Hello,

We build loading cells for small lathes and milling machines, and we need a compact six-axis robot arm to stand in them. It picks blanks from a table and loads the chuck, two shifts a day. We expect to take 2,000 arms a year.

The arm carries 4 kg, gripper included, with the centre of gravity up to 100 mm out from the tool flange and 50 mm to the side. Its reach is 550 mm to the centre of the wrist. Base and shoulder must turn at 400°/s and the tool axis at 800°/s. The base must swing 160° each way, because the machine often stands behind the table. Taught points must repeat within 0.05 mm, and the arm must still know its position after a weekend without power. Our fitters lift it into place, so we want 20 kg.

It bolts to our table with four M8 screws on a 138 mm square. With our plug off, it may cover 280 by 210 mm of table. Cells stand side by side, so the shoulder may be no wider than 230 mm. The tool flange is ISO 9409-1-31.5-4-M5. Grippers need 24 V signals and 5 bar air on the forearm, for two double-acting cylinders and one constant supply. Loose hoses catch on our doors, so we want none along the arm.

Coolant hits the arm all day: IP67, please. Our cabinet holds the amplifiers and feeds the motors at 200 V; the average draw should stay within 500 W.

This is a mid-priced product. It has to cost less than the machine it serves, but a stopped cell costs us more than a good seal. We know you as makers of cast and machined equipment, and that you have no gravity dies. Please plan around that.

Regards,
Cell engineering

**Design reasoning**

**What the load asks of each axis**

The worst load sits √(170² + 50²) = 177 mm from the wrist centre, as the flange is 70 mm beyond it. With the arm stretched level, the lever about the shoulder (J2) is 551 + 177 = 728 mm, so the load gives 4 × 9.81 × 0.728 = 29 Nm. The links add an estimated 33 Nm, which makes 62 Nm. At the elbow (J3) the load gives 18 Nm and the links about 10 Nm. J4 and J5 each take 4 × 9.81 × 0.177 = 6.9 Nm from the load and about 0.4 Nm from the wrist, and J6 sees 2 Nm from the side offset. The base axis (J1) lifts nothing, so acceleration sets it.

**Gearing without play**

A repeat of 0.05 mm at 728 mm rules out ordinary backlash. A planetary gearbox with one arcminute of play would let the tool move 0.21 mm. I use strain wave sets with crossed-roller output bearings on all six axes.

The 400 W motor gives about 1.24 Nm steadily. Through 50:1 alone, at 70 % efficiency, that is 43 Nm, too little for J2. A 30:47 belt stage raises the ratio to 78 and the torque to 68 Nm. An 80:1 set driven directly would also do, but the 100 mm motor would then lie on the axis and reach about 180 mm from the arm's centre. The brief allows 115 mm. The belt puts the motor beside the axis, between the cheeks.

| Axis | Motor | Ratio | Needed, Nm | Steady / peak, Nm | Speed |
|---|---|---|---|---|---|
| J1 | 400 W | 78 | acceleration | 44 / 73 | 460°/s |
| J2 | 400 W | 78 | 62 | 68 / 127 | 460°/s |
| J3 | 200 W | 75 | 28 | 33 / 73 | 520°/s |
| J4 | 100 W | 70 | 7 | 13 / 23 | 560°/s |
| J5 | 100 W | 69 | 7 | 13 / 30 | 560°/s |
| J6 | 100 W | 39 | 2 | 6.8 / 9 | 900°/s |

Each motor has a spring brake. At J2 it holds 1.3 × 78 = 101 Nm against 62. J2's peak of 127 Nm tips J1's roller bearing, which is rated at 187 Nm; inertia forces at shoulder height come on top, and that sum is to be tested. At the foot the 127 Nm alone pull two of the M8 screws with 127 / (2 × 0.138) = 460 N each.

**Leaving the middle of the base free**

A motor under the J1 reducer would be the simplest drive, but it closes the centre, and the cables have to go up there. The J1 motor therefore stands upright 67 mm behind the axis, partly in the column and partly in a box behind it. The reducer stays hollow, and an acetal tube of 22.5 mm bore keeps the 15.8 mm cable bundle off its fast shaft.

**A wrist 53 mm wide**

The J5 reducer takes 15 mm of the wrist's 53 mm width. A 100 W motor with brake and encoder is 68 mm long, so the J6 motor cannot lie in the 38 mm that remain. Both wrist motors sit in the forearm. J5 has its belt on the left. J6 has a belt on the right, a cross shaft on the J5 axis and a mitre pair. At J6's peak the gears carry 9 / 30 = 0.3 Nm before losses. The J6 motor turns along when J5 moves, and the controller must take that out.

**Cables through turning joints**

Hoses outside are ruled out, so all leads and two air tubes run inside. Belts and reducers of J2 and J3 take the left cheeks. The right cheeks carry hollow steel stubs of 40 mm bore, each with a support bearing, and the harness passes through them. Free loops lie at J1, J2 and J3, and a coil lies round the J4 axis. With about 520 mm free at J1, 180° of turn is 346° a metre; I hold every lead to 360.

The air ends at a manifold with two valves in the forearm, which feeds five M5 ports. A 12-pole socket beside them serves the gripper.

**Housings with closed rooms**

Base, turret, upper arm, elbow, forearm and wrist are hollow, with openings smaller than the rooms behind them. That needs cores that break out. With no gravity dies, they are sand-cast in A356, with 1° draft, walls mostly of 4 to 5 mm and 1.5 mm of stock on machined faces. The faces inside the forks are milled, so that running gaps of 1 to 1.5 mm lie between true surfaces.

The eight covers are open shells that draw from a die, so they are die-cast in A380. Two of each serve the shoulder, upper arm and forearm, because those outlines are symmetrical and fit either side.

Flat plates are laser-cut from 5052 sheet. Pulleys are turned from 6061 bar with milled teeth. Stubs and shafts are C45 steel, turned and ground. Encoder caps are moulded in glass-filled PBT.

**Keeping coolant out**

Lip seals close the turning joints, O-rings the pilots, and nitrile sheet most covers. The forearm covers are slender, so they have soft foam under them, and shoulder screws hold it at 0.7 mm thick. Each shoulder cover has an M5 port for a leak test.

**Knowing the position after a weekend**

A magnetic encoder on each motor reads 14 bits a turn. One step is 0.022° / 78 at J2, or 0.004 mm at the tool. Four AA cells in the base keep the turn counters alive. At 0.1 mA, 2,500 mAh lasts 25,000 hours, nearly three years.

**End stops**

Software limits act first. At J2 a 10 mm pin meets urethane buffers at 46 mm radius; the peak torque puts 127 / 0.046 = 2.8 kN on it, or 35 MPa in shear. J3 has a stop screw and two padded lugs. J1 turns ±180°, which leaves no room for a fixed stop. Threads are provided for one at ±170° where a cell needs it.

**Bought parts**

Motors, gear units, belts, bearings, seals, mitre gears, valves and connectors are bought. The gear units use stock gear sets in cases made to our order.

**Building and servicing it**

Each motor is built on the bench with encoder, plate, pulley and belt. The joint pulleys have no flanges, so the belt slides on as the motor is hung, and slots then tension it. The arm goes together from the base outward. The harness is threaded in from the base last, and the covers close it. Belts and cells are reached by taking off a cover or plate; for the J1 belt the arm must first come off its table. The harness runs through the J1 and J4 belts, so it must be drawn back to change those two.

**Check against the brief**

- Payload 4 kg at the stated offset: met for holding at every axis but J2, by the table above. J2 is tightest, with an estimated 62 of 68 Nm, which is too close to call. The links' share must be worked out from their weights, and the links lightened if it is over 68 − 29 = 39 Nm. The torque over a full working cycle is to be tested.
- Reach 550 mm: met, 551 mm.
- Speeds: met by the drive ratings, 460°/s at the shoulder and 900°/s at the tool. The base has 460°/s too, but its 400°/s isn't shown for every pose. With the load 100 mm out, J1 at 460°/s would ask an estimated 89 Nm of J3, above its 73 Nm peak, and about 150 Nm of J2 with the arm stretched and raised 40°, above its 127 Nm. At 400°/s both come close to their peaks, so the controller must limit J1 in such poses; to be tested. Both torques must first be worked out from the final weights. If 400°/s proves too much, J2 and J3 need stronger gear sets, or the buyer must be asked about a slower base there.
- Base swing 160°: met, 180° each way.
- Repeat within 0.05 mm: to be tested.
- Position kept without power: met by the cell life above.
- Mass 20 kg: missed. The links add up to about 23 kg. Steel gear units, six brakes and sand-cast walls account for much of it. Before release at least 3 kg must come out, first from the castings' thick places and the steel gear cases, as sand-cast walls can hardly be thinner. This may cost stiffness and so repeatability, and whether these two yield the 3 kg is still to be worked out. The model does not have this change yet: it still has the thick places and the steel gear cases.
- Table area 280 by 210 mm: met, 242 by 182 mm over latches and battery cover.
- Shoulder width 230 mm: met, 202 mm over the test plugs.
- Table holes and tool flange: met, four 9 mm holes on a 138 mm square and four M5 on a 31.5 mm circle.
- Signals and air on the forearm, no outside hoses: met.
- IP67: to be tested.
- 200 V: met. 500 W average: to be tested on the real cycle.
- Price: not costed. The parts must be priced and set against the machine's price before release.
- 2,000 arms a year: open. That is 12,000 sand castings, for which the foundry's capacity must be worked out.
- Two shifts a day: the life of gear units, belts, seals and harness is still to be worked out from the real cycle.

The harness is a wearing part. The castings have thick places at bosses and rims where small voids may form, so the first ones should be X-rayed and leak-tested.

design.py (build123d, millimetres) builds the pieces and their assembly, and ends with product, the parts list, where each made piece names the folder of its shop programs. Its other words: bodies: what moves as one, the first standing still; joins: how the copies of a body hold; joints: a tree, each at 0 in the pose drawn; couples: gears, screws, belts and cables; cables: drawn only; order: each copy with the way it comes from, and how far; show: about six seconds of the product at work; stands: false if it is held, hung or bolted down; mounted: what a wall, door or bench holds; part_of: the larger machine; carries: the load of its use; yearly: how many are made in a year; spec: the ratings, loads, sizes and flows of such a product; drives: what moves each axis; tools: tool points with their payload. Part 1 of 5:

FILE: design.py
"""Six-axis robot arm, 4 kg payload, 550 reach.

Each link is drawn upright with the forearm level: x to the rear, y to the robot's right, z up.
Six brake servo motors drive strain wave reducers through toothed belts; J6 goes on through a mitre pair in the wrist.
The belts of J2, J3 and J5 run under the left covers, that of J6 under the forearm's right one; the harness climbs in the right cheeks.
"""
import math
from collections import defaultdict
from functools import cache
from types import SimpleNamespace as Sizes

from build123d import *


# ---- Axes
SHOULDER_Z, UPPER_ARM_L, ELBOW_RISE, FOREARM_L, FLANGE_L = 330, 260, 20, 290, 70
HEADING = 90  # the front of the base faces -y
POSE = {"J1": -18.5, "J2": 24.5, "J3": -36, "J4": 0, "J5": -18, "J6": 0}  # J2 leans back, J3 and J5 lift for a positive angle
TRAVEL = {"J1": (-180, 180), "J2": (-120, 110), "J3": (-69, 205), "J4": (-190, 190), "J5": (-120, 120), "J6": (-360, 360)}  # J3 against the upper arm; the controller also holds it to 402 against the horizontal

# ---- Shop sizes
DRAFT = 1  # sand castings
STOCK = 1.5  # left on cast faces that are machined
WALL = 4.5
LEAD_IN = 0.5
GASKET_T, GASKET_GAP = 0.6, 0.5  # free and squeezed
PLATE_GASKET, FOAM_GASKET = Sizes(t=1, gap=0.8), Sizes(t=1, gap=0.7)  # under the two plates of the base and the slender forearm covers
PITCH = {2.5: 0.45, 3: 0.5, 4: 0.7, 5: 0.8, 6: 1, 8: 1.25, 10: 1.5}
CLEARANCE = {2.5: 2.9, 3: 3.4, 4: 4.5, 5: 5.5, 6: 6.6, 8: 9}
SUNK_HEAD = 2.24  # ISO 10642, in diameters
SLIP, MILLED_SLIP = 0.03, 0.12  # off the diameter of a pilot in a bored and in a milled fit
GRIP = 0.02  # interference of the support bearings in their seats (N7)
SHAFT_GRIP, SEAT_SLIP = {6: 0.007, 8: 0.009}, 0.01  # the small bearings are pressed on their shafts (m5, by diameter) and slide in their seats (H7)
DOWEL, MARK = Sizes(d=3, l=8, long=12, hole=4.4), (2, 1)  # the pin that clocks each joint face, half in either side, and the one through the J6 flange; a zero mark
PIN_GRIP = 0.02  # the J2 stop pin's and the forearm's through holes are reamed this much under, which holds and seals their pins
AXLE_SLIP = 0.015  # a support bearing slides on its stub (g6), so that only the reducer sets a link sideways
CASE_GRIP, LIP_GRIP = 0.25, 0.3  # interference of a shaft seal's case and lip
GLAND = Sizes(depth=0.75, width=1.35)  # an O-ring's groove, in cords
BREAK = 0.3  # chamfer on turned edges

# ---- Die-cast covers. A dome runs from its rim to its crown through rows of (share of the way, share of the height)
DOME = [(0, 0), (0.06, 0.27), (0.19, 0.53), (0.37, 0.74), (0.58, 0.89), (0.8, 0.97), (1, 1)]
DOME_WALL = [(4.5, 0), (4.1, 0.5), (3.3, 1.3), (2.2, 2), (1.2, 2.4), (0.6, 2.5), (0.3, 2.5)]  # inward and down at each row
SCREW_WELL, WELL_BOSS = 8.2, 12.4
GASKET_W, GASKET_INSET, GASKET_EYE = 4, 0.2, 10.6

# ---- Strain wave units, built to the robot maker's order round gear sets of stock sizes
# The circular spline of size 14 is 50 across, of size 17 60, of size 20 70
# Flange, pilot body, output, input, and the O-ring's cord and place; lengths from the flange's face on the output side


def gear_unit(n=12, out_n=8, **sizes):
    """Screws are evenly spaced, with a dowel between two of them at 0 degrees, unless their angles are given."""
    usual = dict(cup="long", proud=2, plate=9, cover=5, rear=sizes["body"], hub=sizes["in_d"], pin=0, out_pin=(sizes["out_pcd"] / 2, 0),
                 angles=[(k + 0.5) * 360 / n for k in range(n)], out_angles=[(k + 0.5) * 360 / out_n for k in range(out_n)])
    return Sizes(**usual | sizes)


J1_GEAR = gear_unit(size=20, tilt=187, od=90, flange=18, pcd=82, body=70, out=15, back=21, end=24, out_d=58, out_pcd=42, out_n=12, out_m=4, bore=25, in_d=38, in_pcd=31.5, ring=None)  # its rollers run on a 70 circle in the flange
J2_GEAR = gear_unit(size=25, tilt=156, od=93, flange=6, pcd=86.5, body=80, out=34, back=8.5, end=11, out_d=64, out_pcd=42, out_n=12, out_m=4, bore=21, in_d=34, in_pcd=27.5, ring=(2, 3.4))
J3_GEAR = gear_unit(size=20, tilt=91, od=82, flange=5, pcd=76, body=70, out=23.5, plate=8, cover=3.5, back=9.5, end=11, out_d=58, out_pcd=42, out_n=12, out_m=4, bore=21, in_d=34, in_pcd=27.5, ring=(2, 3.4))
J4_GEAR = gear_unit(size=17, cup="short", tilt=64, od=74, flange=6, pcd=67.5, n=8, body=60, out=15, plate=7, back=16, end=19, out_d=48, out_pcd=30, out_m=3, bore=19, in_d=31, in_pcd=25, ring=(2, -9.4))
J5_GEAR = gear_unit(size=14, tilt=41, od=54, flange=4, pcd=61, angles=(52, 128, 232, 308), body=52, out=21, plate=5.5, cover=2.5, back=4, end=5.5,
                    out_d=40, out_pcd=25, out_angles=range(-120, 121, 40), out_pin=(12.5, 145), out_m=3, bore=0, in_d=27, hub=15, in_pcd=20.5, ring=(1, 2.5))  # its screws stand on ears, clear of the belt
J6_GEAR = gear_unit(size=14, tilt=41, od=65.5, flange=4, pcd=60, angles=range(0, 360, 60), pin=30, body=42, rear=50, out=11, proud=3, plate=6.5, cover=2, back=14.3, end=16,
                    out_d=34, out_pcd=28, out_angles=(-105, -75, -15, 15, 75, 105), out_pin=(12.5, 157.5), out_m=3, bore=7, in_d=11, in_pcd=0, ring=None)  # its flange is clamped between neck and wrist end
J5_PORTS = Sizes(inlet=(18, -90), outlet=(12.5, -145))  # radius and angle in the output flange: grease goes in outside the cup, through the teeth, and on to the mitre pair
PILOT_DEPTH, EAR_R, INPUT_SCREWS, INPUT_THREAD, INPUT_PILOT = 1.5, 3.6, 4, 6.5, 1
GREASE_WAY, AIR_WAY, PORT_RING = 2, 2, (2.5, 1)  # drillings, and the O-ring where one crosses a joint face
UNIT = {"J1": J1_GEAR, "J2": J2_GEAR, "J3": J3_GEAR, "J4": J4_GEAR, "J5": J5_GEAR, "J6": J6_GEAR}

# ---- Servo motors, with the plate and pulley of each frame size; heights from the motor's flange
FRAME_60 = Sizes(side=60, corner=7, flange=5, pcd=70, screws=(45, 135, 225, 315), m=4, pilot=50, brake=26, shaft=14, shoulder=3, tip=16, key=5, key_out=2, end_m=5,
                 plate=4, ears=(12, 74), ear_m=4, pitch=5, belt=9, belt_z=15, teeth=30, face=10, rim=53, rim_t=1, hub=24, cap=22, web=5, socket=(24.5, 5))
FRAME_40 = Sizes(side=40, corner=3, flange=5, pcd=46, screws=(135, 315), m=3, pilot=30, brake=18, shaft=8, shoulder=3, tip=8.5, key=3, key_out=1.2, end_m=3,
                 plate=3, ears=(22, 52), ear_m=3, pitch=3, belt=6, belt_z=7.8, teeth=28, face=6.6, rim=30, rim_t=0.8, hub=14, cap=14, web=2.5, socket=(21, -6))
J5_FRAME = Sizes(**vars(FRAME_40) | dict(teeth=42, rim=43))  # its larger pulley steps up to the 80 to 1 set
MOTOR = {400: Sizes(frame=FRAME_60, stator=60), 200: Sizes(frame=FRAME_60, stator=44), 100: Sizes(frame=FRAME_40, stator=36)}  # by watts
WATTS = {"J1": 400, "J2": 400, "J3": 200, "J4": 100, "J5": 100, "J6": 100}
MOTOR_PILOT_H, MOTOR_SOCKET, TAIL_D = 2.5, (8, 12, 10), 6
PLATE_EAR, SMALL_PLATE = (25, 85, 5), (44, 60, 3)
J1_PULLEY = Sizes(hub=44, longer=4.5, web=7)
SLOT_TRAVEL = 3  # belt tension
BELT_FORM = {5: Sizes(land=0.57, back=1.17, groove=3.2, depth=2.2, tooth=2.06), 3: Sizes(land=0.38, back=0.8, groove=1.9, depth=1.28, tooth=1.15)}  # HTD 5M and 3M
DRIVEN_TEETH = {"J1": 47, "J2": 47, "J3": 45, "J4": 39, "J5": 36, "J6": 36}
BELT_TEETH = {"J1": 66, "J2": 80, "J3": 100, "J4": 64, "J5": 96, "J6": 121}
REDUCTION = {"J1": 50, "J2": 50, "J3": 50, "J4": 50, "J5": 80, "J6": 30}
FRAME = {joint: MOTOR[watts].frame for joint, watts in WATTS.items()} | {"J5": J5_FRAME}
ENCODER = Sizes(cap=38, high=14, wall=1.5, board=33, board_z=8, board_t=1, posts=27, post=5, tail=3, magnet=(8, 5.7), notch=(13, 8.5), seat=11, well=6.9, socket=(15, 2.1))
LIMITER = Sizes(bore=2.7, d=5, flange=6.5, t=0.5)  # carries an encoder screw's load past the cap
POST_HOLE, POST_SPIGOT = 3.5, (3.47, 0.8)  # the posts locate the board

# ---- Rubber-lined P-clips, each a few tenths smaller than what it grips


def p_clip(bore):
    """Reach and rise place the middle of the loop, from the screw and above its seat."""
    return Sizes(bore=bore, w=9, foot=1, reach=bore / 2 + 7, rise=bore / 2 + 1.5)


BASE_CLIP, TURRET_CLIP, CLIP, PLUG_CLIP, SMALL_CLIP = (p_clip(bore) for bore in (15, 14, 12.7, 10, 7))
CLIPS = {"Base cable clip": BASE_CLIP, "Turret cable clip": TURRET_CLIP, "Cable clip": CLIP, "Plug clip": PLUG_CLIP, "Small cable clip": SMALL_CLIP}
CLIP_RIB = Sizes(r=4.5, t=6.5, spot=11)
BRAKE_CLIPS, BRAKE_THREAD = {"J2": (-17, -17), "J3": (-17, 17)}, 7  # M4 in the back of the 60 frame

# ---- Base
FOOT, FOOT_T, FOOT_BOLTS = 160, 16, 138  # M8 anchor bolts
BOLT_SEAT_Z = 15.5
COLUMN_D, COLUMN_TOP_D, BASE_H, BASE_WALL = 156, 150, 169, 5
COLUMN_FLARE, COLUMN_EDGE = (79.3, 5), 1
FOOT_DOWELS, FOOT_DOWEL = [(-72, -50), (-72, 50)], (6, 10)  # H7, for the table's locating pins
INDEX_BLOCK, INDEX_PIP_Z = (70, 85, -7, 7), 190
# A stop screw in the deck and a dog under the J1 flange, half a turn apart, hold J1 to 170 degrees each way where a cell asks for it; for the full turn both are left out
J1_STOP = Sizes(r=52, angle=200, m=10, dog=6, boss=20, long=11)
BOX_X, BOX_H, BOX_NECK, BOX_FLANGE, BOX_FLANGE_T = 119, 149, 120, 132, 16
BOX_BAND = Sizes(y=(-22, 16), high=1.5)  # along the top of the rear box
EYE_PAD = Sizes(x=96, y=44, r=11, small_x=83, z=151.5, thread=14)  # for DIN 580 M8 eye bolts, with an M4 beside each
SIDE_BOSS_W, SIDE_BOSS_H, SIDE_BOSS_Y = 94, 128, 84
NAME_PAD_W, NAME_PAD_H = 50, 120
BATTERY_COVER = Sizes(w=84, h=114, z=65, high=16, seat=5, screws=(72, 102))
BATTERY_WELL = Sizes(w=68, h=80, y=75, screws=[(0, -20), (0, 20)], lead=(0, 35), hole=6)
CELL, CELL_BAY, CELL_PITCH, CELL_TRAY = (14.3, 50.3), 14.6, 15.5, (63, 58, 13, 2)  # AA; width, length, height and floor
DECK_Z, DECK_T, DECK_ACCESS = 138, 7, 10
J1_MOTOR_ANGLE, J1_BELT_Z = -4, 123.5
J1_SEAL = (120, 140, 7)
J1_FLANGE = Sizes(t=6, skirt=10, rim=2.5, pcd=104, n=6, bore=28, ring=(2, 3))
J1_ACCESS_ANGLE, J1_BOLT_ANGLE = 45, 63.5  # the turret's screws come over the deck's holes with J1 turned by the difference
J1_TUBE, J4_TUBE = Sizes(d=24, bore=22.5, collar=32, l=56, nose=3), Sizes(d=18, bore=16.5, collar=22, l=43, nose=8.5, tongue=4.8, flat=9.7)
COLLAR_T = 1.5
FLOOR_RECESS, FLOOR_PLATE_T = 4.5, 3
FLOOR_PLATE = [(0, 0, 71), (40, -72, -10), (105, -52, 10), (105, 52, 10), (40, 72, -10)]
FLOOR_SCREWS = [(x, side * y) for x, y in ((-63, 20), (-39, 53), (0, 66), (44, 57), (93, 57), (110, 24)) for side in (-1, 1)]
REAR_PLATE = Sizes(w=118, h=134, z=78, t=5, window=(96, 112), screws=(107, 123), rows=(3, 4))
CONNECTOR = Sizes(y=26, w=43, h=113, high=27, window=(35, 82), screws=(32, 103), flange=4, hood=93, inside=16)  # 16 B bulkhead housing, with the standard cut-out for inserts 34 wide
LATCH = Sizes(cheek=[(23, 13.5, 4.5), (45, 10, 3), (57, 15, 2), (43, 27, 3), (31.5, 32.5, 4.5)], thumb=[(57.5, 15, 1.2), (63, 9.5, 1.2)], t=1.5, roller=4)
AIR_FITTINGS, AIR_THREAD, EARTH_STUD = [(-28, -23), (-28, 7)], (10, 1), (-28, 40)
BASE_CLIP_AT = (10, 50, 72)

# ---- Turret. An outline is a list of circles (x, y, radius) with tangents between them; a negative radius is hollow
CHEEK_IN, CHEEK_OUT = 60, 75
SHOULDER_COVER, ARM_COVER = Sizes(high=20.5, seat=8), Sizes(high=17.5, seat=5)  # seat: under the screw heads
SHOULDER_LEAN = -6.3
SHOULDER = [(0, 0, 57), (55, -72.5, -30), (95, 0, 51), (55, 72.5, -30)]
SHOULDER_CROWN = [(0, 0, 40), (46, -34, -8), (102, 0, 25), (46, 34, -8)]
SHOULDER_SCREWS = [(-51.5, 0), (8, -51), (8, 51), (87, -45), (87, 45), (140.5, 0)]
SKIRT_Z, SKIRT_D, SKIRT_TOP_Z, SKIRT_TOP_D = 170.5, 148, 232, 140
SKIRT_SLOPE = [(40, 232), (70, 205)]
CROSS_HOUSING = [(0, [(-23.5, 225, 48), (12, 206, 28), (26, 223, 14), (-11, 228, 36.5), (-45, 240, 23)]),
                 (38, [(-21, 226, 47), (11, 208, 27), (25, 223, 14), (-11, 228, 36.4), (-41, 239, 24)]),
                 (62, [(-16, 229, 42), (6, 215, 24), (23, 224, 14), (-11, 228, 36.3), (-32, 239, 24)])]
LUGS, LUG_R = [(-48, 192.5), (27, 192.5)], 6.5  # M5, for the transport stand
WAIST_ROUND = 8  # on the inner edges of the cheeks, between their lobes
J2_SEAT, TURRET_FLOOR_T, TURRET_FLOOR_D = 69, 8, 88
TURRET_FORK_Z, ARM_FORK_DEPTH, FORK_PAD_X = 272.5, 64, -248  # how far the inner faces of each fork are milled
SHOULDER_CLIP, SHOULDER_CLIP_Y = (64, TURRET_CLIP.reach), 72
J2_STOP = Sizes(r=46, pin=(10, 20), y=51, groove=11, deep=8, past=1)  # a pin in the right cheek meets a buffer in the hub 1 degree past each end of J2
STUB = Sizes(flange=76, t=4, pcd=66, n=6, pilot=54, wall=9, bore=40, ring=(2, -3.4))
SUPPORT_BEARING, SUPPORT_SEAL = (50, 65, 7), (50, 65, 5)

# ---- Upper arm
HUB_R, HUB_Y, ARM_LEAN = 56, 58.5, 10
ARM = [(0, 0, 50), (65, -351, -300), (150, 0, 55), (65, 351, -300)]
ARM_CROWN = [(0, 0, 36), (70, -332, -300), (150, 0, 39), (70, 332, -300)]
ARM_SCREWS = [(-45, 0), (11, -45), (11, 45), (140, -49.5), (140, 49.5), (199.5, 0)]
ARM_NECK = [(0, 0, HUB_R), (207, 4, -150), (68, 110, 11), (-16, 118, 11), (-109.5, 90, -80)]
SCOOP = Sizes(x=-53, z=-18, lean=18.3, half=60, depth=64, floor=26)  # room for the folded forearm
FORK_R, FORK_SIDE_R, J3_FACE = 104, 88, 54
RELIEF = Sizes(past=2, r=63)  # room for the forearm to turn when it is folded over backward
J3_SEAT, HUB_WALL = 63, 6
ARM_WINDOW, ARM_CLIP, ARM_CLIP_Y = [(138, 0, 26), (162, 0, 26)], (96, CLIP.reach), 67.5
J2_SEAL, J3_SEAL, J4_SEAL, J5_SEAL = (80, 90, 5), (70, 80, 5), (60, 70, 5), (52, 62, 5)
STOP_R, STOP_ANGLE, STOP_Y, STOP_BOSS = 58, 168, 51.5, 14
STOP_LUG, STOP_PAD = Sizes(inner=46, outer=64, long=12, faces=(246, 314)), (10, 2, 5.5)  # the stop screw meets a pad 2 degrees past each end of J3

# ---- Elbow
ELBOW_FRONT, ELBOW_TOP, ELBOW_R, ELBOW_Y, ELBOW_EDGE = -63, 61, 64.5, 47, 8
JOINT_GAP = 1.5  # between a link and the cheek beside it
ELBOW_REAR, ELBOW_REAR_LEAN = 42, 8.2  # at the top
ELBOW_COVER = Sizes(length=126, crown_x=80, crown=(70, 110, 26), seat=3.5, screws=[(8, -39), (8, 39), (118, -39), (118, 39)])
ELBOW_PLUG, ELBOW_HOLES = (-34, 3), [(-57, -35), (-57, 35)]  # grease for J4; M4 for the user's brackets
ELBOW_LOOP = Sizes(x=54, y=23.5, z=-49, bend=18.2)  # the harness goes down behind the J4 motor, through its clip
ELBOW_COIL = Sizes(x=43, z=25, r=22, pitch=17, quarters=11, end=-24)  # then it winds round the J4 axis, and into the guide tube
J4_SEAT, J4_WALL, ELBOW_HUB_WALL = -53, 7, 5

# ---- Forearm
FOREARM_REAR, FOREARM_Y, FOREARM_H, FOREARM_WALL, WRIST_R, TAPER_X = -64.5, 40, 40.5, 4, 38, -222
FORK_Y, NOSE_X, NOSE_WALL = 27.5, -238, 11
FOREARM_SCREWS = [(-322.5, 0), (-290, -32.5), (-290, 32.5), (-180, -36), (-180, 36), (-70, -34.5), (-70, 34.5)]  # the rear pair stands 1.5 further in, so that its threads stay inside the casting's corners
FOREARM_COVER = Sizes(edge=3, seat=2.3, high=7, wall=1.8, ramp=(-141, -112), table=35, strip=(21.5, 24), tears=(-273, -258, 30))
COVER_SCREW = Sizes(head=(7, 2.8), shoulder=(5, FOREARM_COVER.seat + FOAM_GASKET.gap), thread=7, tapped=8.1, hole=5.3)  # its shoulder seats on the casting and sets the gasket's squeeze
TOOL_PLATE = Sizes(x=-158, y=-8, w=46, l=54, t=2, screws=(34, 42), hole=16.2, window=24)
AIR_PORTS = [(-125, -15), (-117, -24), (-109, -15), (-101, -24), (-93, -15)]  # M5
TOP_FLAT_Z, TOP_FLAT_Y = 40.4, 19.5
J5_SEAT, NOSE_CAP, REAR_WALL, TOOL_PAD_Z = 32.5, (40, 7), 5, 32.5
NOSE_CAP_SUNK = 2  # the cap lies below the nose, clear of the wrist end at both ends of J5
MANIFOLD = Sizes(y=30, t=6, x=(-136.5, -83), z=(14, 36), ways=32.7, screws=(-133, -86.5), thread=7, inlets=(-125, -115), inlet_z=20, valve=(10, 10, 40), valves=(-103, -92.5), valve_z=28)
LINE_PLUG = Sizes(d=10, l=26, at=(-125, 12, 17.5), tilt=17)  # parts the tool lead from the socket's tail

# ---- Wrist
WRIST_Y, NECK_D, NECK_X, NECK_PILOT = 26.5, 70, -45, (66, 3)
WRIST_END = Sizes(rim=15.5, nose=18, nose_d=54, seam=(0.9, 2.5))  # lengths from the neck's face
WRIST_PLUG_Y, NECK_PLUG, SADDLE_R = -4, (-34.5, 12, 29.5), 39.7  # grease for J5 and the mitre pair, and for J6
NECK_CORD, SWING_GAP = 1, 1.6  # O-ring behind the wrist end, and the neck's clearance in the fork
SADDLE_GAP = 1.2  # between the wrist's saddle and the cast rim of the fork
WRIST_WALL, GEAR_ROOM_D, SHAFT_BEARING_X, NECK_PORT_Z, J6_COVER_GAP = 4, 32, (-18, -27), 10, 0.2
GREASE_RIB, MITRE_ROOM_X = Sizes(w=11, y=1.5), -5.5  # round the way from the plug to J5; where the way for the bevel shaft and its gear ends
WRIST_STUB = Sizes(od=54, flange=4, pcd=48, n=4, pilot=40, ring=(1, 2.5))
TOOL_FLANGE = Sizes(d=40, t=10, recess=20, recess_t=5, pcd=31.5, m=5, pin=5)  # ISO 9409-1-31.5-4-M5
WRIST_BEARING, WRIST_SEAL, FLANGE_SEAL, SHAFT_BEARING, NOSE_BEARING = (25, 37, 7), (25, 37, 4), (40, 50, 4), (8, 19, 6), (6, 19, 6)
WAVE_WASHER, SHIM = Sizes(od=18.6, bore=15.3, t=0.25, high=1), (6, 8, 0.5)  # the washer is 1.9 high when free; the shim is picked to set the mitre pair's backlash
MITRE = Sizes(module=0.8, teeth=20, face=3.6, back=15.5, hub=11.4, bore=6, flat=2.5, screw=13, backlash=0.02)
CROSS_DISC_T, SHAFT_COLLAR, SHAFT_NOSE, SHAFT_TAIL, TAIL_WEB, TAIL_THREAD = 5, 11, 8, 8, 10.5, 6.5

# ---- Harness
POWER_D, SIGNAL_D, AIR_D, WIRE_D = 4.6, 3, 3.2, 1.4  # six fine-stranded 300 V cores of 1.2, and five of 0.8, laid loose in a braid so that they can twist; tube; wire
TRUNK_BEND, BEND_RATIO, FOREARM_BUNDLE = 20, 3.1, 11.7
TIE_OFFSET = (J4_TUBE.bore - FOREARM_BUNDLE) / 2  # the tie draws the leads against the tongue of the J4 guide tube
MOTOR_SPIN = {"J1": 90, "J2": 180, "J3": 180, "J4": 0, "J5": 0, "J6": 0}  # where the motor's socket faces
ENCODER_SPIN = {"J1": 0, "J2": 0, "J3": 180, "J4": 180, "J5": 180, "J6": 0}


def pitch_radius(teeth, pitch):
    return teeth * pitch / (2 * math.pi)


def belt_centres(joint):
    """Distance from a joint's axis to its motor's, as the belt's length gives it."""
    frame, driven = FRAME[joint], DRIVEN_TEETH[joint]
    free = frame.pitch * (BELT_TEETH[joint] - (frame.teeth + driven) / 2)
    step = pitch_radius(driven - frame.teeth, frame.pitch)
    return (free + math.sqrt(free ** 2 - 8 * step ** 2)) / 4


# ======== Sketches and features that the pieces share

UP = (Align.CENTER, Align.CENTER, Align.MIN)
DOWN = (Align.CENTER, Align.CENTER, Align.MAX)
LEFT, RIGHT = -1, 1


def polar(radius, angle):
    return radius * math.cos(math.radians(angle)), radius * math.sin(math.radians(angle))


def bolt_circle(pcd, count, start=0):
    return [polar(pcd / 2, start + 360 * k / count) for k in range(count)]


def grid(dx, dy):
    return [(i * dx / 2, j * dy / 2) for i in (-1, 1) for j in (-1, 1)]


def border(dx, dy, nx, ny):
    """Evenly spaced points round a rectangle."""
    return [(dx * (i / (nx - 1) - 0.5), dy * (j / (ny - 1) - 0.5)) for i in range(nx) for j in range(ny) if i in (0, nx - 1) or j in (0, ny - 1)]


def rise(length, angle=DRAFT):
    return length * math.tan(math.radians(angle))


def corners(x0, x1, y0, y1, r):
    """The circles of a rectangle with round corners."""
    return [(x0 + r, y0 + r, r), (x1 - r, y0 + r, r), (x1 - r, y1 - r, r), (x0 + r, y1 - r, r)]


def oblong(w, h, r):
    return corners(-w / 2, w / 2, -h / 2, h / 2, r)


def tangents(circles, grow=0):
    """For each circle of an anticlockwise outline: centre, radius, and the angles of the normals where the outline meets and leaves it."""
    leave = [math.degrees(math.atan2(b[1] - a[1], b[0] - a[0]) - math.acos((a[2] - b[2]) / math.dist(a[:2], b[:2]))) for a, b in zip(circles, circles[1:] + circles[:1])]
    arcs = []
    for (x, y, r), first, last in zip(circles, leave[-1:] + leave, leave):
        turn = (last - first) % 360 if r > 0 else -((first - last) % 360)
        arcs.append((Vector(x, y), r + grow, first, first + turn))
    return arcs


def outline(circles, grow=0):
    """The face inside a chain of circles and their tangents, grown all round."""
    arcs = [[centre + polar(r, a) for a in (first, (first + last) / 2, last)] for centre, r, first, last in tangents(circles, grow)]
    edges = [edge for arc, after in zip(arcs, arcs[1:] + arcs[:1]) for edge in (Edge.make_three_point_arc(*arc), Edge.make_line(arc[2], after[0]))]
    return Face(Wire(edges))


def blend(first, second, share):
    return tuple(a + (b - a) * share for a, b in zip(first, second))


def profile(y):
    """Sketch plane of a link's side view: its x and y are the link's x and z."""
    return Plane.XZ.offset(-y)


def cheek(side, y, z=0, lean=0):
    """Plane on one side of a link, facing outward, with its x running down the cheek from the joint."""
    down, rear = polar(1, lean)
    return Plane((0, side * y, z), (rear, 0, -down), (0, side, 0))


def shoulder_face(side, y):
    return cheek(side, y, SHOULDER_Z, SHOULDER_LEAN)


def arm_face(side, y):
    return cheek(side, y, UPPER_ARM_L, ARM_LEAN)


def flank(side, y, x=0):
    """Plane on one side of the base, forearm or wrist, facing outward, with its x to the rear."""
    return Plane((x, side * y, 0), (1, 0, 0), (0, side, 0))


def front(x, z=0):
    """Plane that faces forward, with its x pointing down."""
    return Plane((x, 0, z), (0, 0, -1), (-1, 0, 0))


def level(z):
    return Plane.XY.offset(z)


def across(circles, half, grow=0, plane=profile):
    """Sections of a side view that is drawn both ways from the parting at y = 0, true to size at its ends."""
    return [plane(y) * outline(circles, grow + rise(half - abs(y))) for y in (-half, 0, half)]


def tapering(circles, plane, length, grow=0, angle=DRAFT):
    """Sections of an outline that is drawn off a plane with draft."""
    return [plane * outline(circles, grow), plane.offset(length) * outline(circles, grow - rise(abs(length), angle))]


def chamfered(points):
    """A closed chain of (radius, z) corners; a third number is a corner's chamfer."""
    points, chain = list(dict.fromkeys(points)), []
    for before, (r, z, *size), after in zip(points[-1:] + points, points, points[1:] + points[:1]):
        corner = Vector(r, z)
        chain += [tuple(corner + (Vector(other[:2]) - corner).normalized() * size[0])[:2] for other in (before, after)] if size else [(r, z)]
    return chain


def half_section(points):
    """The face that is revolved about z."""
    return Face(Wire.make_polygon([(r, 0, z) for r, z in chamfered(points)]))


class Turned(BasePartObject):
    """A half section, revolved about z."""

    def __init__(self, points, mode=Mode.ADD):
        super().__init__(Solid.revolve(half_section(points), 360, Axis.Z), mode=mode)


class Seat(Turned):
    """A stepped bore of (diameter, depth) steps with a lead-in at its mouth."""

    def __init__(self, *steps, above=0.01, lead=LEAD_IN):
        mouth = steps[0][0] / 2 + lead
        points, top = [(0, above), (mouth, above), (mouth, 0)], lead
        for d, depth in steps:
            points += [(d / 2, -top), (d / 2, -depth)]
            top = depth
        super().__init__(points + [(0, -top)], Mode.SUBTRACT)


def groove(d, cord, z):
    """Root radius and flanks of an O-ring's groove in a pilot."""
    return d / 2 - GLAND.depth * cord, z - GLAND.width * cord / 2, z + GLAND.width * cord / 2


class RingGroove(Turned):
    def __init__(self, d, cord, z):
        root, low, high = groove(d, cord, z)
        super().__init__([(root, low), (d / 2 + 0.5, low), (d / 2 + 0.5, high), (root, high)], Mode.SUBTRACT)


class SpotFace(BasePartObject):
    """A round flat on the plane, cut into the stock above it."""

    def __init__(self, d, above=2 * STOCK):
        super().__init__(Solid.make_cylinder(d / 2, above), mode=Mode.SUBTRACT)


class TappedHole(Turned):
    """A blind thread, with the tap drill three pitches deeper."""

    def __init__(self, m, depth):
        core, floor = (m - PITCH[m]) / 2, depth + 3 * PITCH[m]
        points = [(0, 0.01), (m / 2, 0.01), (m / 2, -depth), (core, -depth), (core, -floor), (0, -floor - rise(core, 20))]
        super().__init__(points, Mode.SUBTRACT)


class Drilled(BasePartObject):
    """A plain hole or a through thread, from the plane down."""

    def __init__(self, d, depth):
        super().__init__(Solid.make_cylinder(d / 2, depth + 0.01, level(-depth)), mode=Mode.SUBTRACT)


class Pointed(Turned):
    """A blind hole that ends in the drill's point."""

    def __init__(self, d, depth):
        super().__init__([(0, 0), (d / 2, 0), (d / 2, -depth), (0, -depth - rise(d / 2, 20))], Mode.SUBTRACT)


class PinHole(Turned):
    """A blind reamed hole, with its drill a little deeper."""

    def __init__(self, d=DOWEL.d, depth=DOWEL.hole):
        super().__init__([(0, 0.01), (d / 2, 0.01), (d / 2, -depth), (d / 2 - 0.1, -depth), (d / 2 - 0.1, -depth - 0.6), (0, -depth - 0.6 - rise(d / 2, 20))], Mode.SUBTRACT)


class ZeroMark(Turned):
    """A drill's point in the skin; the two of a joint stand side by side at its zero."""

    def __init__(self):
        r, deep = MARK[0] / 2, MARK[1]
        super().__init__([(0, STOCK), (r, STOCK), (r, rise(r, 31) - deep), (0, -deep)], Mode.SUBTRACT)


class RingRecess(Drilled):
    """Takes the small O-ring round a drilling."""

    def __init__(self):
        super().__init__(PORT_RING[0] + 2 * PORT_RING[1] + 0.1, GLAND.depth * PORT_RING[1])


class Countersunk(Turned):
    """A clearance hole for an ISO 10642 screw."""

    def __init__(self, m, depth):
        head, hole = SUNK_HEAD * m / 2, CLEARANCE[m] / 2
        super().__init__([(0, 0.01), (head, 0.01), (head, 0), (hole, hole - head), (hole, -depth), (0, -depth)], Mode.SUBTRACT)


class Boss(BasePartObject):
    """A drafted round boss that has its diameter on the plane and grows toward its root below."""

    def __init__(self, d, depth, angle=2, mode=Mode.ADD):
        super().__init__(Solid.make_cone(d / 2 + rise(depth, angle), d / 2, depth, level(-depth)), mode=mode)


def faced(plane):
    """The stock above a machined face."""
    return plane * Solid.make_box(900, 900, 30, Plane((-450, -450, 0)))


def between_cheeks(plane, half):
    """The stock between a fork's machined faces, above the plane."""
    return plane * Solid.make_box(200, 2 * half, 200, Plane((-100, -half, 0)))


def meeting(part, first, second):
    """The edges where two bodies of a casting run into each other."""
    skins = first.shell(), second.shell()
    return [edge for edge in part.edges() if all(skin.distance_to(edge @ 0.4) < 1e-3 for skin in skins)]


# ======== Outer bodies of the six castings, with stock where they are machined


def rounded_block(plane, circles, length, edge):
    """A drafted block whose far edges are rounded."""
    with BuildPart() as block:
        loft(tapering(circles, plane, length), ruled=True)
        fillet(block.faces().sort_by(Axis(plane.origin, plane.z_dir))[-1].edges(), edge)
    return block.part


def stock_plane(origin, way):
    """A cast face that leans back by the draft from the floor upward."""
    return Plane(origin, z_dir=Vector(way) + (0, 0, rise(1)))


BASE_ENDS = stock_plane((BOX_X + STOCK + rise(BOX_H), 0, 0), (1, 0, 0)), stock_plane((0, -SIDE_BOSS_Y - STOCK - rise(SIDE_BOSS_H), 0), (0, -1, 0))
INDEX_TOP, INDEX_PIP = BASE_H - 1, Plane((SKIRT_D / 2 + 1.5, 0, INDEX_PIP_Z), z_dir=(1, 0, 0))  # they mark the zero of J1
J1_STOP_AT, J1_DOG_AT = polar(J1_STOP.r, J1_STOP.angle), polar(J1_STOP.r, J1_STOP.angle - 180)


def eye_pad(side):
    return [(EYE_PAD.small_x, side * EYE_PAD.y, EYE_PAD.r - 1), (EYE_PAD.x, side * EYE_PAD.y, EYE_PAD.r)]


@cache
def base_outer():
    low = level(-STOCK)
    with BuildPart() as base:
        column = Turned([(0, -STOCK), (COLUMN_D / 2, -STOCK), (COLUMN_TOP_D / 2, BASE_H - COLUMN_EDGE), (COLUMN_TOP_D / 2 - COLUMN_EDGE - STOCK, BASE_H + STOCK), (0, BASE_H + STOCK)])
        for plan, high, edge, root in ((corners(-SIDE_BOSS_W / 2 - 1, SIDE_BOSS_W / 2 + 1, -SIDE_BOSS_Y - 30, -20, 14), SIDE_BOSS_H, 9, 4),
                                       (corners(20, BOX_X + 20, -BOX_NECK / 2, BOX_NECK / 2, 8), BOX_H, 3, 2.5),
                                       (corners(-NAME_PAD_W / 2 - 1, NAME_PAD_W / 2 + 1, 50, FOOT / 2 + 1.5, 7), NAME_PAD_H, 3, 0)):
            block = rounded_block(low, plan, high + STOCK, edge)
            add(block)
            if root:
                fillet([e for e in meeting(base.part, column, block) if e.center().Z > 0], root)
        add(rounded_block(low, corners(BOX_X - BOX_FLANGE_T, BOX_X + 20, -BOX_FLANGE / 2, BOX_FLANGE / 2, 6), BOX_H + STOCK + 0.6, 2))
        add(rounded_block(low, oblong(FOOT, FOOT, 7), FOOT_T + STOCK, 1.5))
        add(rounded_block(low, corners(60, BOX_X - 5, -BOX_FLANGE / 2 + 1, BOX_FLANGE / 2 - 1, 4), FOOT_T, 1.5))
        with Locations(level(FOOT_T)):
            Turned([(0, -4), (COLUMN_FLARE[0] + 0.1, -4), (COLUMN_FLARE[0], 0), (COLUMN_FLARE[0] - 1.2, 1.5), (COLUMN_FLARE[0] - 2, COLUMN_FLARE[1]), (0, COLUMN_FLARE[1])])
        loft(tapering(corners(COLUMN_TOP_D / 2 - 10, BOX_X + 20, *BOX_BAND.y, 3), level(BOX_H + BOX_BAND.high), -BOX_BAND.high - 1, angle=-20), ruled=True)
        add(rounded_block(level(BOX_H - 2), corners(*INDEX_BLOCK, 3), INDEX_TOP - BOX_H + 2, 1))
        for side in (LEFT, RIGHT):
            loft(tapering(eye_pad(side), level(EYE_PAD.z + STOCK), BOX_H - 2 - EYE_PAD.z - STOCK, angle=-10), ruled=True)
        for plane in BASE_ENDS:
            split(bisect_by=plane, keep=Keep.BOTTOM)
    return base.part


def cross_housing(grow=0):
    """Sections of the J2 motor's housing between the cheeks."""
    return [profile(y) * outline(circles, grow) for y, circles in [(-y, c) for y, c in CROSS_HOUSING[:0:-1]] + CROSS_HOUSING]


def skirt(low, grow=0):
    """The turret's cone, with its back sloping down over the J1 flange."""
    (x0, z0), (x1, z1) = SKIRT_SLOPE
    with BuildPart() as cone:
        with Locations(level(low)):
            Cone(SKIRT_D / 2 + grow, SKIRT_TOP_D / 2 + grow, SKIRT_TOP_Z - low, align=UP)
        for side in (LEFT, RIGHT):
            slope = Vector(z0 - z1, side * 2, x1 - x0).normalized()
            split(bisect_by=Plane(Vector(x0, 0, z0) + slope * grow, z_dir=slope), keep=Keep.BOTTOM)
        if not grow:
            fillet([e for e in cone.edges().filter_by(GeomType.PLANE, reverse=True) if e.center().X > 45 and z1 - 2 < e.center().Z < z0 - 1 and e.geom_type != GeomType.LINE], 5)
    return cone.part


def waist_round():
    """What the rounding takes off a cheek's inner edge, about the centre of its waist; z = 0 on the inner face."""
    rim = -SHOULDER[1][2] - 1
    with BuildPart() as cove:
        with BuildSketch(Plane.XZ):
            with BuildLine():
                edge = RadiusArc((rim + WAIST_ROUND, -STOCK), (rim, WAIST_ROUND), 1.5 * WAIST_ROUND)
                Polyline(edge @ 1, (0, WAIST_ROUND), (0, -STOCK - 1), edge @ 0 - (0, 1), edge @ 0)
            make_face()
        revolve(axis=Axis.Z)
    return cove.part


def turret_cheek(side):
    """With stock where the upper arm's hub runs."""
    inner, draft = shoulder_face(side, CHEEK_IN), rise(CHEEK_OUT - CHEEK_IN)
    with BuildPart() as plate:
        loft(tapering(SHOULDER, inner.offset(-STOCK), CHEEK_OUT + 2 * STOCK - CHEEK_IN, draft + rise(STOCK)), ruled=True)
        add(between_cheeks(below(TURRET_FORK_Z + 0.5), CHEEK_IN), mode=Mode.SUBTRACT)
        add([inner * Pos(x, y) * waist_round() for x, y, r in SHOULDER if r < 0], mode=Mode.SUBTRACT)
    return plate.part


def lug(x, z):
    """An ear under a cheek's lower lobe."""
    inward = math.copysign(18, -x)
    return [(x, z, LUG_R), (x + inward, z + 6, LUG_R), (x, z + 18, LUG_R)][::1 if x < 0 else -1]


@cache
def turret_outer():
    with BuildPart() as turret:
        housing, cone = loft(cross_housing()), skirt(SKIRT_Z - STOCK)
        add(cone)
        fillet([e for e in meeting(turret.part, housing, cone) if e.center().X < -SKIRT_D / 3], 3)
        for side in (LEFT, RIGHT):
            add(turret_cheek(side))
            for point in LUGS:
                loft([profile(side * y) * outline(lug(*point), rise(CHEEK_OUT - y)) for y in (42, CHEEK_OUT + STOCK)], ruled=True)
        with Locations(INDEX_PIP):
            Boss(10, 6, 15)
    return turret.part


def scoop(grow=0):
    """The trough up the front of the upper arm."""
    up, rear = polar(1, SCOOP.lean)
    with BuildPart() as trough:
        with BuildSketch(Plane((SCOOP.x, 0, SCOOP.z), (0, 1, 0), (rear, 0, up)).offset(-20)):
            with BuildLine():
                half = SCOOP.half + grow
                side = [(0, -grow), (SCOOP.floor + grow / 2, -grow), (half, 4 - grow), (half, SCOOP.depth)]
                Bezier(*side)
                Polyline(side[-1], (half, 130), (-half, 130), (-half, SCOOP.depth))
                Bezier(*[(-x, y) for x, y in side])
            make_face()
        extrude(amount=260)
    return trough.part


FORK_HALF = SCOOP.half + 0.2


def fork(grow=0):
    """The room in which the elbow turns."""
    y = FORK_HALF + grow
    with BuildPart() as room:
        with BuildSketch(Plane.XY.offset(UPPER_ARM_L)):
            with BuildLine():
                ThreePointArc((FORK_SIDE_R + grow, -y), (FORK_R + grow, 0), (FORK_SIDE_R + grow, y))
                Polyline((FORK_SIDE_R + grow, y), (0, y), (0, -y), (FORK_SIDE_R + grow, -y))
            make_face()
        revolve(axis=Axis((0, 0, UPPER_ARM_L), (0, 1, 0)))
    return room.part


def relief(grow=0):
    """What the forearm takes out of the fork's rear lip at the far end of J3."""
    rear, up = polar(1, 180 - TRAVEL["J3"][1] - RELIEF.past)
    with BuildPart() as room:
        with BuildSketch(Plane((0, 0, UPPER_ARM_L), (0, 1, 0), (rear, 0, up)).offset(ARM[0][2] + 5)), Locations((0, -ELBOW_RISE)):
            Circle(RELIEF.r + grow)
            Rectangle(2 * (FORK_HALF + grow) - 0.4, 3 * RELIEF.r, mode=Mode.INTERSECT)
        extrude(amount=FORK_R + 20)
    return room.part


def stop_face(angle):
    """Plane on top of a stop lug, facing the left cheek, with its x along the lug's face."""
    rear, up = polar(1, angle)
    return Plane((0, -J3_FACE, UPPER_ARM_L), (rear, 0, up), (0, -1, 0))


def arm_profile(y):
    return arm_face(LEFT, -y)


@cache
def upper_arm_block():
    """Hub, neck and cheeks, before the fork is opened."""
    with BuildPart() as arm:
        lobes, neck = loft(across(ARM, CHEEK_OUT + STOCK, plane=arm_profile), ruled=True), loft(across(ARM_NECK, HUB_Y), ruled=True)
        fillet([e for e in meeting(arm.part, lobes, neck) if e.center().X > HUB_R], 15)
        for side in (LEFT, RIGHT):
            with Locations(flank(side, HUB_Y + STOCK)):
                Boss(2 * HUB_R - 1, 3, 3)
    return arm.part


@cache
def upper_arm_outer():
    with BuildPart() as arm:
        add(upper_arm_block())
        add(scoop(), mode=Mode.SUBTRACT)
        add(fork(), mode=Mode.SUBTRACT)
        fillet(meeting(arm.part, scoop(), fork()), 4)
        fillet([e for e in meeting(arm.part, upper_arm_block(), scoop()) if e.center().Z < ARM_NECK[3][1] - 20], 6)
        fillet([e for e in meeting(arm.part, upper_arm_block(), fork()) if abs(e.center().Y) < SCOOP.half - 1 and e.center().X > 0], 3)
        for side in (LEFT, RIGHT):
            with Locations(Plane((0, side * (J3_FACE - STOCK), UPPER_ARM_L), z_dir=(0, -side, 0))):
                Boss(2 * ARM[0][2] - 1 - 2 * rise(STOCK, 3), 9 + STOCK, 3)
        add(relief(), mode=Mode.SUBTRACT)
        for angle, way in zip(STOP_LUG.faces, (1, -1)):
            add(prism(stop_face(angle).offset(-STOCK), corners(STOP_LUG.inner, STOP_LUG.outer, *sorted((0, way * STOP_LUG.long)), 1), FORK_HALF + 1 + STOCK - J3_FACE))
    return arm.part


def elbow_back(depth=0):
    """The elbow's rear face, with its x running down from the top."""
    down, rear = polar(1, ELBOW_REAR_LEAN)
    return Plane((ELBOW_REAR, 0, ELBOW_TOP), (rear, 0, -down), (down, 0, rear)).offset(-depth)


ELBOW = [(0, 0, ELBOW_R), (80, 12.5 - ELBOW_R, 12), (80, ELBOW_TOP - 12, 12), (-76, ELBOW_TOP - 12, 12), (-76, -10, 12), (-66.5, -33.5, -9.5)]


def elbow_shell(grow=0):
    """The elbow's body with rounded edges, longer than its end faces."""
    with BuildPart() as shell:
        loft(across(ELBOW, ELBOW_Y + grow, grow - rise(ELBOW_Y) / 2), ruled=True)
        fillet([e for face in shell.faces().filter_by(Plane.XZ) for e in face.edges()], ELBOW_EDGE + grow)
    return shell.part


@cache
def elbow_outer():
    back = elbow_back(-STOCK - rise(ELBOW_Y))
    with BuildPart() as elbow:
        shell = add(elbow_shell())
        for side in (LEFT, RIGHT):
            with Locations(flank(side, J3_FACE - JOINT_GAP + STOCK)):
                boss = Boss(2 * ARM[0][2] - 3, 10)
            fillet(meeting(elbow.part, shell, boss), 3)
        web = [(*polar(STOP_R, STOP_ANGLE), STOP_BOSS / 2), (*polar(STOP_R - STOP_BOSS - 4, STOP_ANGLE), STOP_BOSS - 2)]
        loft(tapering(web, profile(-STOP_Y - STOCK), -8, angle=-20), ruled=True)
        for side in (LEFT, RIGHT):
            split(bisect_by=Plane((ELBOW_FRONT - STOCK - rise(ELBOW_Y), 0, 0), z_dir=(-1, side * rise(1), 0)), keep=Keep.BOTTOM)
            split(bisect_by=Plane(back.origin, z_dir=back.z_dir + (0, side * rise(1), 0)), keep=Keep.BOTTOM)
    return elbow.part


def forearm_outline(rear):
    """The forearm's side view, back to x = rear."""
    return [(-FOREARM_L, 0, WRIST_R), (TAPER_X, 20 - FOREARM_H, 20), *corners(TAPER_X, rear, -FOREARM_H, FOREARM_H, 5)[1:3], (TAPER_X, FOREARM_H - 20, 20)]


def wrist_sweep(grow=0):
    """What the wrist's neck takes out of the fork at both ends of its swing."""
    r = NECK_D / 2 + SWING_GAP + grow
    with BuildPart() as sweep:
        for way in (1, -1):
            along = polar(1, way * (180 - TRAVEL["J5"][1]))
            with BuildSketch(Plane((-FOREARM_L, 0, 0), (0, 1, 0), (along[0], 0, along[1])).offset(14 - grow)):
                with Locations((0, way * 25)):
                    SlotCenterToCenter(50, 2 * r, rotation=90)
            extrude(amount=70)
        with Locations(profile(0)), Locations((-FOREARM_L, 0)):
            Cylinder(SADDLE_R - SADDLE_GAP - grow, 100, mode=Mode.SUBTRACT)
    return sweep.part


@cache
def forearm_block():
    with BuildPart() as arm:
        half = FOREARM_Y + STOCK
        loft([profile(y) * outline(forearm_outline(FOREARM_REAR + STOCK), rise(FOREARM_Y - abs(y), 2)) for y in (-half, 0, half)], ruled=True)
    return arm.part


def forearm_slot():
    """The fork as cast, with stock where the wrist runs."""
    return between_cheeks(front(NOSE_X), FORK_Y).split(front(FORK_PAD_X - 0.5), Keep.BOTTOM) + between_cheeks(front(NOSE_X), FORK_Y - STOCK)


@cache
def forearm_outer():
    with BuildPart() as arm:
        add(forearm_block())
        add(forearm_slot(), mode=Mode.SUBTRACT)
        add(wrist_sweep(), mode=Mode.SUBTRACT)
    return arm.part

@cache
def wrist_outer():
    with BuildPart() as wrist:
        for side in (LEFT, RIGHT):
            with Locations(flank(side, WRIST_Y + STOCK)):
                Boss(2 * WRIST_R - 2, WRIST_Y + STOCK, 2)
        barrel = wrist.part
        with Locations(front(NECK_X - STOCK)):
            neck = Cylinder(NECK_D / 2, 40, align=DOWN)
        fillet([e for e in meeting(wrist.part, barrel, neck) if abs(e.center().Y) < WRIST_Y], 8)
        for side in (LEFT, RIGHT):
            with Locations(flank(side, WRIST_Y + STOCK)):
                Cone(WRIST_R + 0.5, WRIST_R + 0.8, 12, align=UP, mode=Mode.SUBTRACT)
    return wrist.part


# ======== The six castings: the room that the cores leave, then the machining

J1_OUTPUT_Z = DECK_Z + J1_GEAR.flange + J1_GEAR.out
J1_MOTOR_Z = J1_BELT_Z - FRAME_60.belt_z
TURRET_SEAT_Z = J1_OUTPUT_Z + J1_FLANGE.t
J4_OUTPUT_X = J4_SEAT - J4_GEAR.flange - J4_GEAR.out
J4_MOTOR_X = J4_SEAT - J4_GEAR.flange + J4_GEAR.end + FRAME_40.face / 2 - 1 + FRAME_40.belt_z
J5_OUTPUT_Y = J5_SEAT - J5_GEAR.out

# A drive's plane lies on its motor's flange, faces along the motor's shaft and has its x from the joint to the motor
J1_DRIVE = Plane((0, 0, J1_MOTOR_Z), (*polar(1, J1_MOTOR_ANGLE), 0), (0, 0, 1))
J2_DRIVE, J3_DRIVE, J4_DRIVE = shoulder_face(LEFT, J2_SEAT), arm_face(LEFT, J3_SEAT), front(J4_MOTOR_X, ELBOW_RISE)
J5_DRIVE, J6_DRIVE = flank(LEFT, J5_SEAT, -FOREARM_L), flank(RIGHT, J5_SEAT, -FOREARM_L)
REAR_FACE = Plane((BOX_X, 0, REAR_PLATE.z), (0, 1, 0), (1, 0, 0))
BATTERY_FACE = Plane((0, -SIDE_BOSS_Y, BATTERY_COVER.z), (1, 0, 0), (0, -1, 0))
FOREARM_BACK = Plane((FOREARM_REAR, 0, 0), (0, 0, 1), (1, 0, 0))
SHORT_THREAD, LONG_THREAD, SMALL_THREAD, STOP_THREAD = 8, 9, 6.5, 9.5
FLOOR_THREAD, NECK_THREAD, PORT_THREAD = 7.3, 5.3, 6.3  # these end close under the skin
CLIP_SPOT, BOLT_SPOT, PLUG_SPOT, STOP_SPOT = 14.5, 18, 10, 17
MARKS = {  # on the right side or the top of each link
    "turret": [Plane((-SHOULDER[0][2], CHEEK_IN + 3, SHOULDER_Z), z_dir=(-1, 0, 0))],
    "upper arm": [Plane((-HUB_R, HUB_Y - 3, 0), z_dir=(-1, 0, 0)), Plane((0, J3_FACE + 3, UPPER_ARM_L + ARM[0][2]))],
    "elbow": [Plane((0, J3_FACE - JOINT_GAP - 2.5, ARM[0][2] - 1.5)), Plane((ELBOW_FRONT + 3, 0, ELBOW_TOP))],
    "forearm": [Plane((FOREARM_REAR - 3, 0, TOP_FLAT_Z)), Plane((-FOREARM_L, FORK_Y + 3, WRIST_R))],
    "wrist": [Plane((0, WRIST_Y - 3, WRIST_R - 1))],
    "wrist end": [Plane((-NECK_D / 2, 0, WRIST_END.rim - 4), z_dir=(-1, 0, 0))],  # over the tool flange's pin hole
}


def below(z):
    """Plane that faces the floor; its y runs against the link's."""
    return Plane((0, 0, z), (1, 0, 0), (0, 0, -1))


def flipped(plane):
    return Plane(plane.origin, plane.x_dir, -plane.z_dir)


def mirrored(points):
    return [(x, -y, *rest) for x, y, *rest in points]


def ears(joint):
    """The screws of a motor plate, on its drive's plane."""
    return [(belt_centres(joint) + x, y) for x, y in grid(*FRAME[joint].ears)]


def round_motor(joint, along, beside, r):
    """A pocket that is centred on a motor."""
    return corners(belt_centres(joint) - along / 2, belt_centres(joint) + along / 2, -beside / 2, beside / 2, r)


def flange_screws(unit):
    return [polar(unit.pcd / 2, angle) for angle in unit.angles]


def flange_pin(unit):
    return polar(unit.pcd / 2, unit.pin)


def output_screws(unit):
    return [polar(unit.out_pcd / 2, angle) for angle in unit.out_angles]


def output_pin(unit):
    return polar(*unit.out_pin)


def output_steps(unit, seal, depth):
    """Seal seat, clearance and pilot for a reducer's output that lies depth inside the link."""
    return [(seal[1], seal[2] + LEAD_IN), (unit.body + 2, depth - PILOT_DEPTH), (unit.out_d, depth)]


def support_steps(bearing, seal, through):
    return [(bearing[1] - GRIP, seal[2] + LEAD_IN + bearing[2]), (bearing[1] - 6, through)]


def prism(plane, circles, length, grow=0):
    return Solid.extrude(plane * outline(circles, grow), plane.z_dir * length)


def pocket(plane, circles, depth, grow=0):
    """What an end mill takes out of the plane, and of all that stands above it."""
    return prism(plane.offset(-depth), circles, depth + 15, grow)


def plug(plane, d, length):
    """A round piece of core that runs out from the plane."""
    return Solid.make_cylinder(d / 2, length, plane)


def clip_rib(seat):
    """Runs from a clip's screw along the seat's y into the wall."""
    return prism(seat.offset(STOCK), [(0, 0, CLIP_RIB.r), (0, 12, CLIP_RIB.r + 1)], -STOCK - CLIP_RIB.t)


def cheek_room(plane, circles, screws, depth, boss):
    """The tray of a cheek, above its floor: a rim, and a boss for each cover screw."""
    with BuildPart() as tray:
        loft(tapering(circles, plane.offset(STOCK), -depth - STOCK, -WALL), ruled=True)
        with Locations(plane.offset(2 * STOCK)), Locations(*screws):
            Boss(boss, depth + 3 * STOCK, 1, Mode.SUBTRACT)
    return tray.part


MOTOR_WAY = FRAME_60.side + SLOT_TRAVEL
FLANGE_POCKET = (FRAME_60.side + SLOT_TRAVEL, FRAME_60.side + 2, 7), FRAME_60.flange + 0.5
EAR_POCKET = (PLATE_EAR[0] + SLOT_TRAVEL + 1, PLATE_EAR[1] + 2, 5.5)
SMALL_POCKET = (SMALL_PLATE[0] + SLOT_TRAVEL, SMALL_PLATE[1] + 1, 3.2)
STUB_SCREWS = bolt_circle(STUB.pcd, STUB.n, 30)


@cache
def base_room():
    inner = COLUMN_D / 2 - BASE_WALL
    deck = DECK_Z - DECK_T
    with BuildPart() as box:
        loft(tapering(corners(20, BOX_X - BOX_FLANGE_T + 3, WALL - BOX_NECK / 2, BOX_NECK / 2 - WALL, 6), level(FOOT_T), BOX_H - WALL - FOOT_T), ruled=True)
        with Locations(level(deck)):
            Cylinder(COLUMN_TOP_D / 2 + 0.5, 30, align=UP, mode=Mode.SUBTRACT)
        add([prism(level(EYE_PAD.z - EYE_PAD.thread - 7), eye_pad(side), 20, -3) for side in (LEFT, RIGHT)], mode=Mode.SUBTRACT)
    with BuildPart() as room:
        with Locations(level(FOOT_T)):
            Cone(inner - 0.3, inner - 2.3, deck - FOOT_T, align=UP)
        loft(tapering(corners(BASE_WALL - SIDE_BOSS_W / 2, SIDE_BOSS_W / 2 - BASE_WALL, -90, -20, 9), level(FOOT_T), SIDE_BOSS_H - BASE_WALL - FOOT_T), ruled=True)
        split(bisect_by=flank(LEFT, BATTERY_WELL.y - BASE_WALL), keep=Keep.BOTTOM)
        add(box.part)
        add(prism(level(-STOCK), FLOOR_PLATE, FOOT_T + STOCK + 1, -9))
        add(prism(REAR_FACE.offset(-BOX_FLANGE_T - 2), oblong(*REAR_PLATE.window, 8), BOX_FLANGE_T + 8))
        for side in (-1, 1):  # pads of the J1 motor plate
            y = side * FRAME_60.ears[1] / 2
            add(prism(J1_DRIVE.offset(FRAME_60.plate - STOCK), corners(belt_centres("J1") - 12, belt_centres("J1") + 12, y - 5.5, y + 5.5, 4), 45), mode=Mode.SUBTRACT)
        with Locations(below(deck - J1_STOP.long)), Locations(*mirrored([J1_STOP_AT])):
            Boss(J1_STOP.boss, J1_STOP.long + 1, 5, Mode.SUBTRACT)
        x, y, z = BASE_CLIP_AT
        add(prism(level(z - STOCK), corners(x - 6, x + 6, y - 6, COLUMN_D / 2, 4), 9), mode=Mode.SUBTRACT)
        add(plug(level(deck - 1), J1_GEAR.body - 2 * STOCK, DECK_T + 4))
        add(plug(level(DECK_Z + STOCK), J1_SEAL[1] - 2 * STOCK, BASE_H - DECK_Z))
    return room.part


WELL_FLOOR, WELL_POCKET = BATTERY_FACE.offset(BATTERY_WELL.y - SIDE_BOSS_Y), oblong(BATTERY_WELL.w - 1, BATTERY_WELL.h - 1, 5.5)


def battery_well():
    return prism(WELL_FLOOR.offset(STOCK), oblong(BATTERY_WELL.w, BATTERY_WELL.h, 5), 14)


J1_ACCESS = bolt_circle(J1_FLANGE.pcd, J1_FLANGE.n, J1_ACCESS_ANGLE)
J1_BOLTS, TURRET_PIN = bolt_circle(J1_FLANGE.pcd, J1_FLANGE.n, J1_BOLT_ANGLE), polar(J1_FLANGE.pcd / 2, J1_BOLT_ANGLE - 180 / J1_FLANGE.n)
REAR_SCREWS = border(*REAR_PLATE.screws, *REAR_PLATE.rows)
J1_PAD = J1_DRIVE.offset(FRAME_60.plate)
J1_PAD_POCKET = round_motor("J1", 25, FRAME_60.ears[1] + 12, 5.5)


@cache
def make_base():
    with BuildPart() as base:
        add(base_outer())
        add([base_room(), battery_well()], mode=Mode.SUBTRACT)
        add([faced(plane) for plane in (below(0), level(BASE_H), REAR_FACE, BATTERY_FACE)], mode=Mode.SUBTRACT)
        # from below: floor plate, dowel holes, motor pads, clip
        add([pocket(below(0), FLOOR_PLATE, FLOOR_RECESS, 0.3), pocket(flipped(J1_PAD), J1_PAD_POCKET, 0)], mode=Mode.SUBTRACT)
        with Locations(below(FLOOR_RECESS)), Locations(*FLOOR_SCREWS):
            TappedHole(4, FLOOR_THREAD)
        with Locations(below(0)), Locations(*FOOT_DOWELS):
            PinHole(*FOOT_DOWEL)
        with Locations(flipped(J1_PAD)), Locations(*ears("J1")):
            TappedHole(4, SHORT_THREAD)
        with Locations(below(BASE_CLIP_AT[2])), Locations(*mirrored([BASE_CLIP_AT[:2]])):
            SpotFace(CLIP_SPOT)
            Drilled(4, 9)
        # from above: seal seat, deck, bolt seats, eye threads
        with Locations(level(BASE_H)):
            Seat((J1_SEAL[1], J1_SEAL[2]))
        with Locations(level(DECK_Z)):
            SpotFace(J1_GEAR.od + 1)
            Seat((J1_GEAR.body, DECK_T + 0.5))
            with Locations(*flange_screws(J1_GEAR)):
                Drilled(3, DECK_T + 0.5)
            with Locations(flange_pin(J1_GEAR)):
                PinHole()
        with Locations(level(DECK_Z + 3)), Locations(*J1_ACCESS):
            Drilled(DECK_ACCESS, DECK_T + 3.5)
        with Locations(level(DECK_Z + 3)), Locations(J1_STOP_AT):
            Drilled(J1_STOP.m, DECK_T + J1_STOP.long + 3.5)
        with Locations(level(BOLT_SEAT_Z)), GridLocations(FOOT_BOLTS, FOOT_BOLTS, 2, 2):
            SpotFace(BOLT_SPOT)
            Drilled(CLEARANCE[8], FOOT_T)
        for side in (LEFT, RIGHT):
            add(prism(level(EYE_PAD.z), eye_pad(side), 2 * STOCK, 1), mode=Mode.SUBTRACT)
            for (x, y, _), thread in zip(eye_pad(side), ((4, SMALL_THREAD), (8, EYE_PAD.thread))):
                with Locations((x, y, EYE_PAD.z)):
                    TappedHole(*thread)
        # rear plate and battery well
        with Locations(REAR_FACE), Locations(*REAR_SCREWS):
            TappedHole(4, LONG_THREAD)
        with Locations(BATTERY_FACE), GridLocations(*BATTERY_COVER.screws, 2, 2):
            TappedHole(4, SHORT_THREAD)
        add(pocket(WELL_FLOOR, WELL_POCKET, 0), mode=Mode.SUBTRACT)
        with Locations(WELL_FLOOR):
            with Locations(*BATTERY_WELL.screws):
                Drilled(3, BASE_WALL + 1)
            with Locations(BATTERY_WELL.lead):
                Drilled(BATTERY_WELL.hole, BASE_WALL + 1)
    return base.part
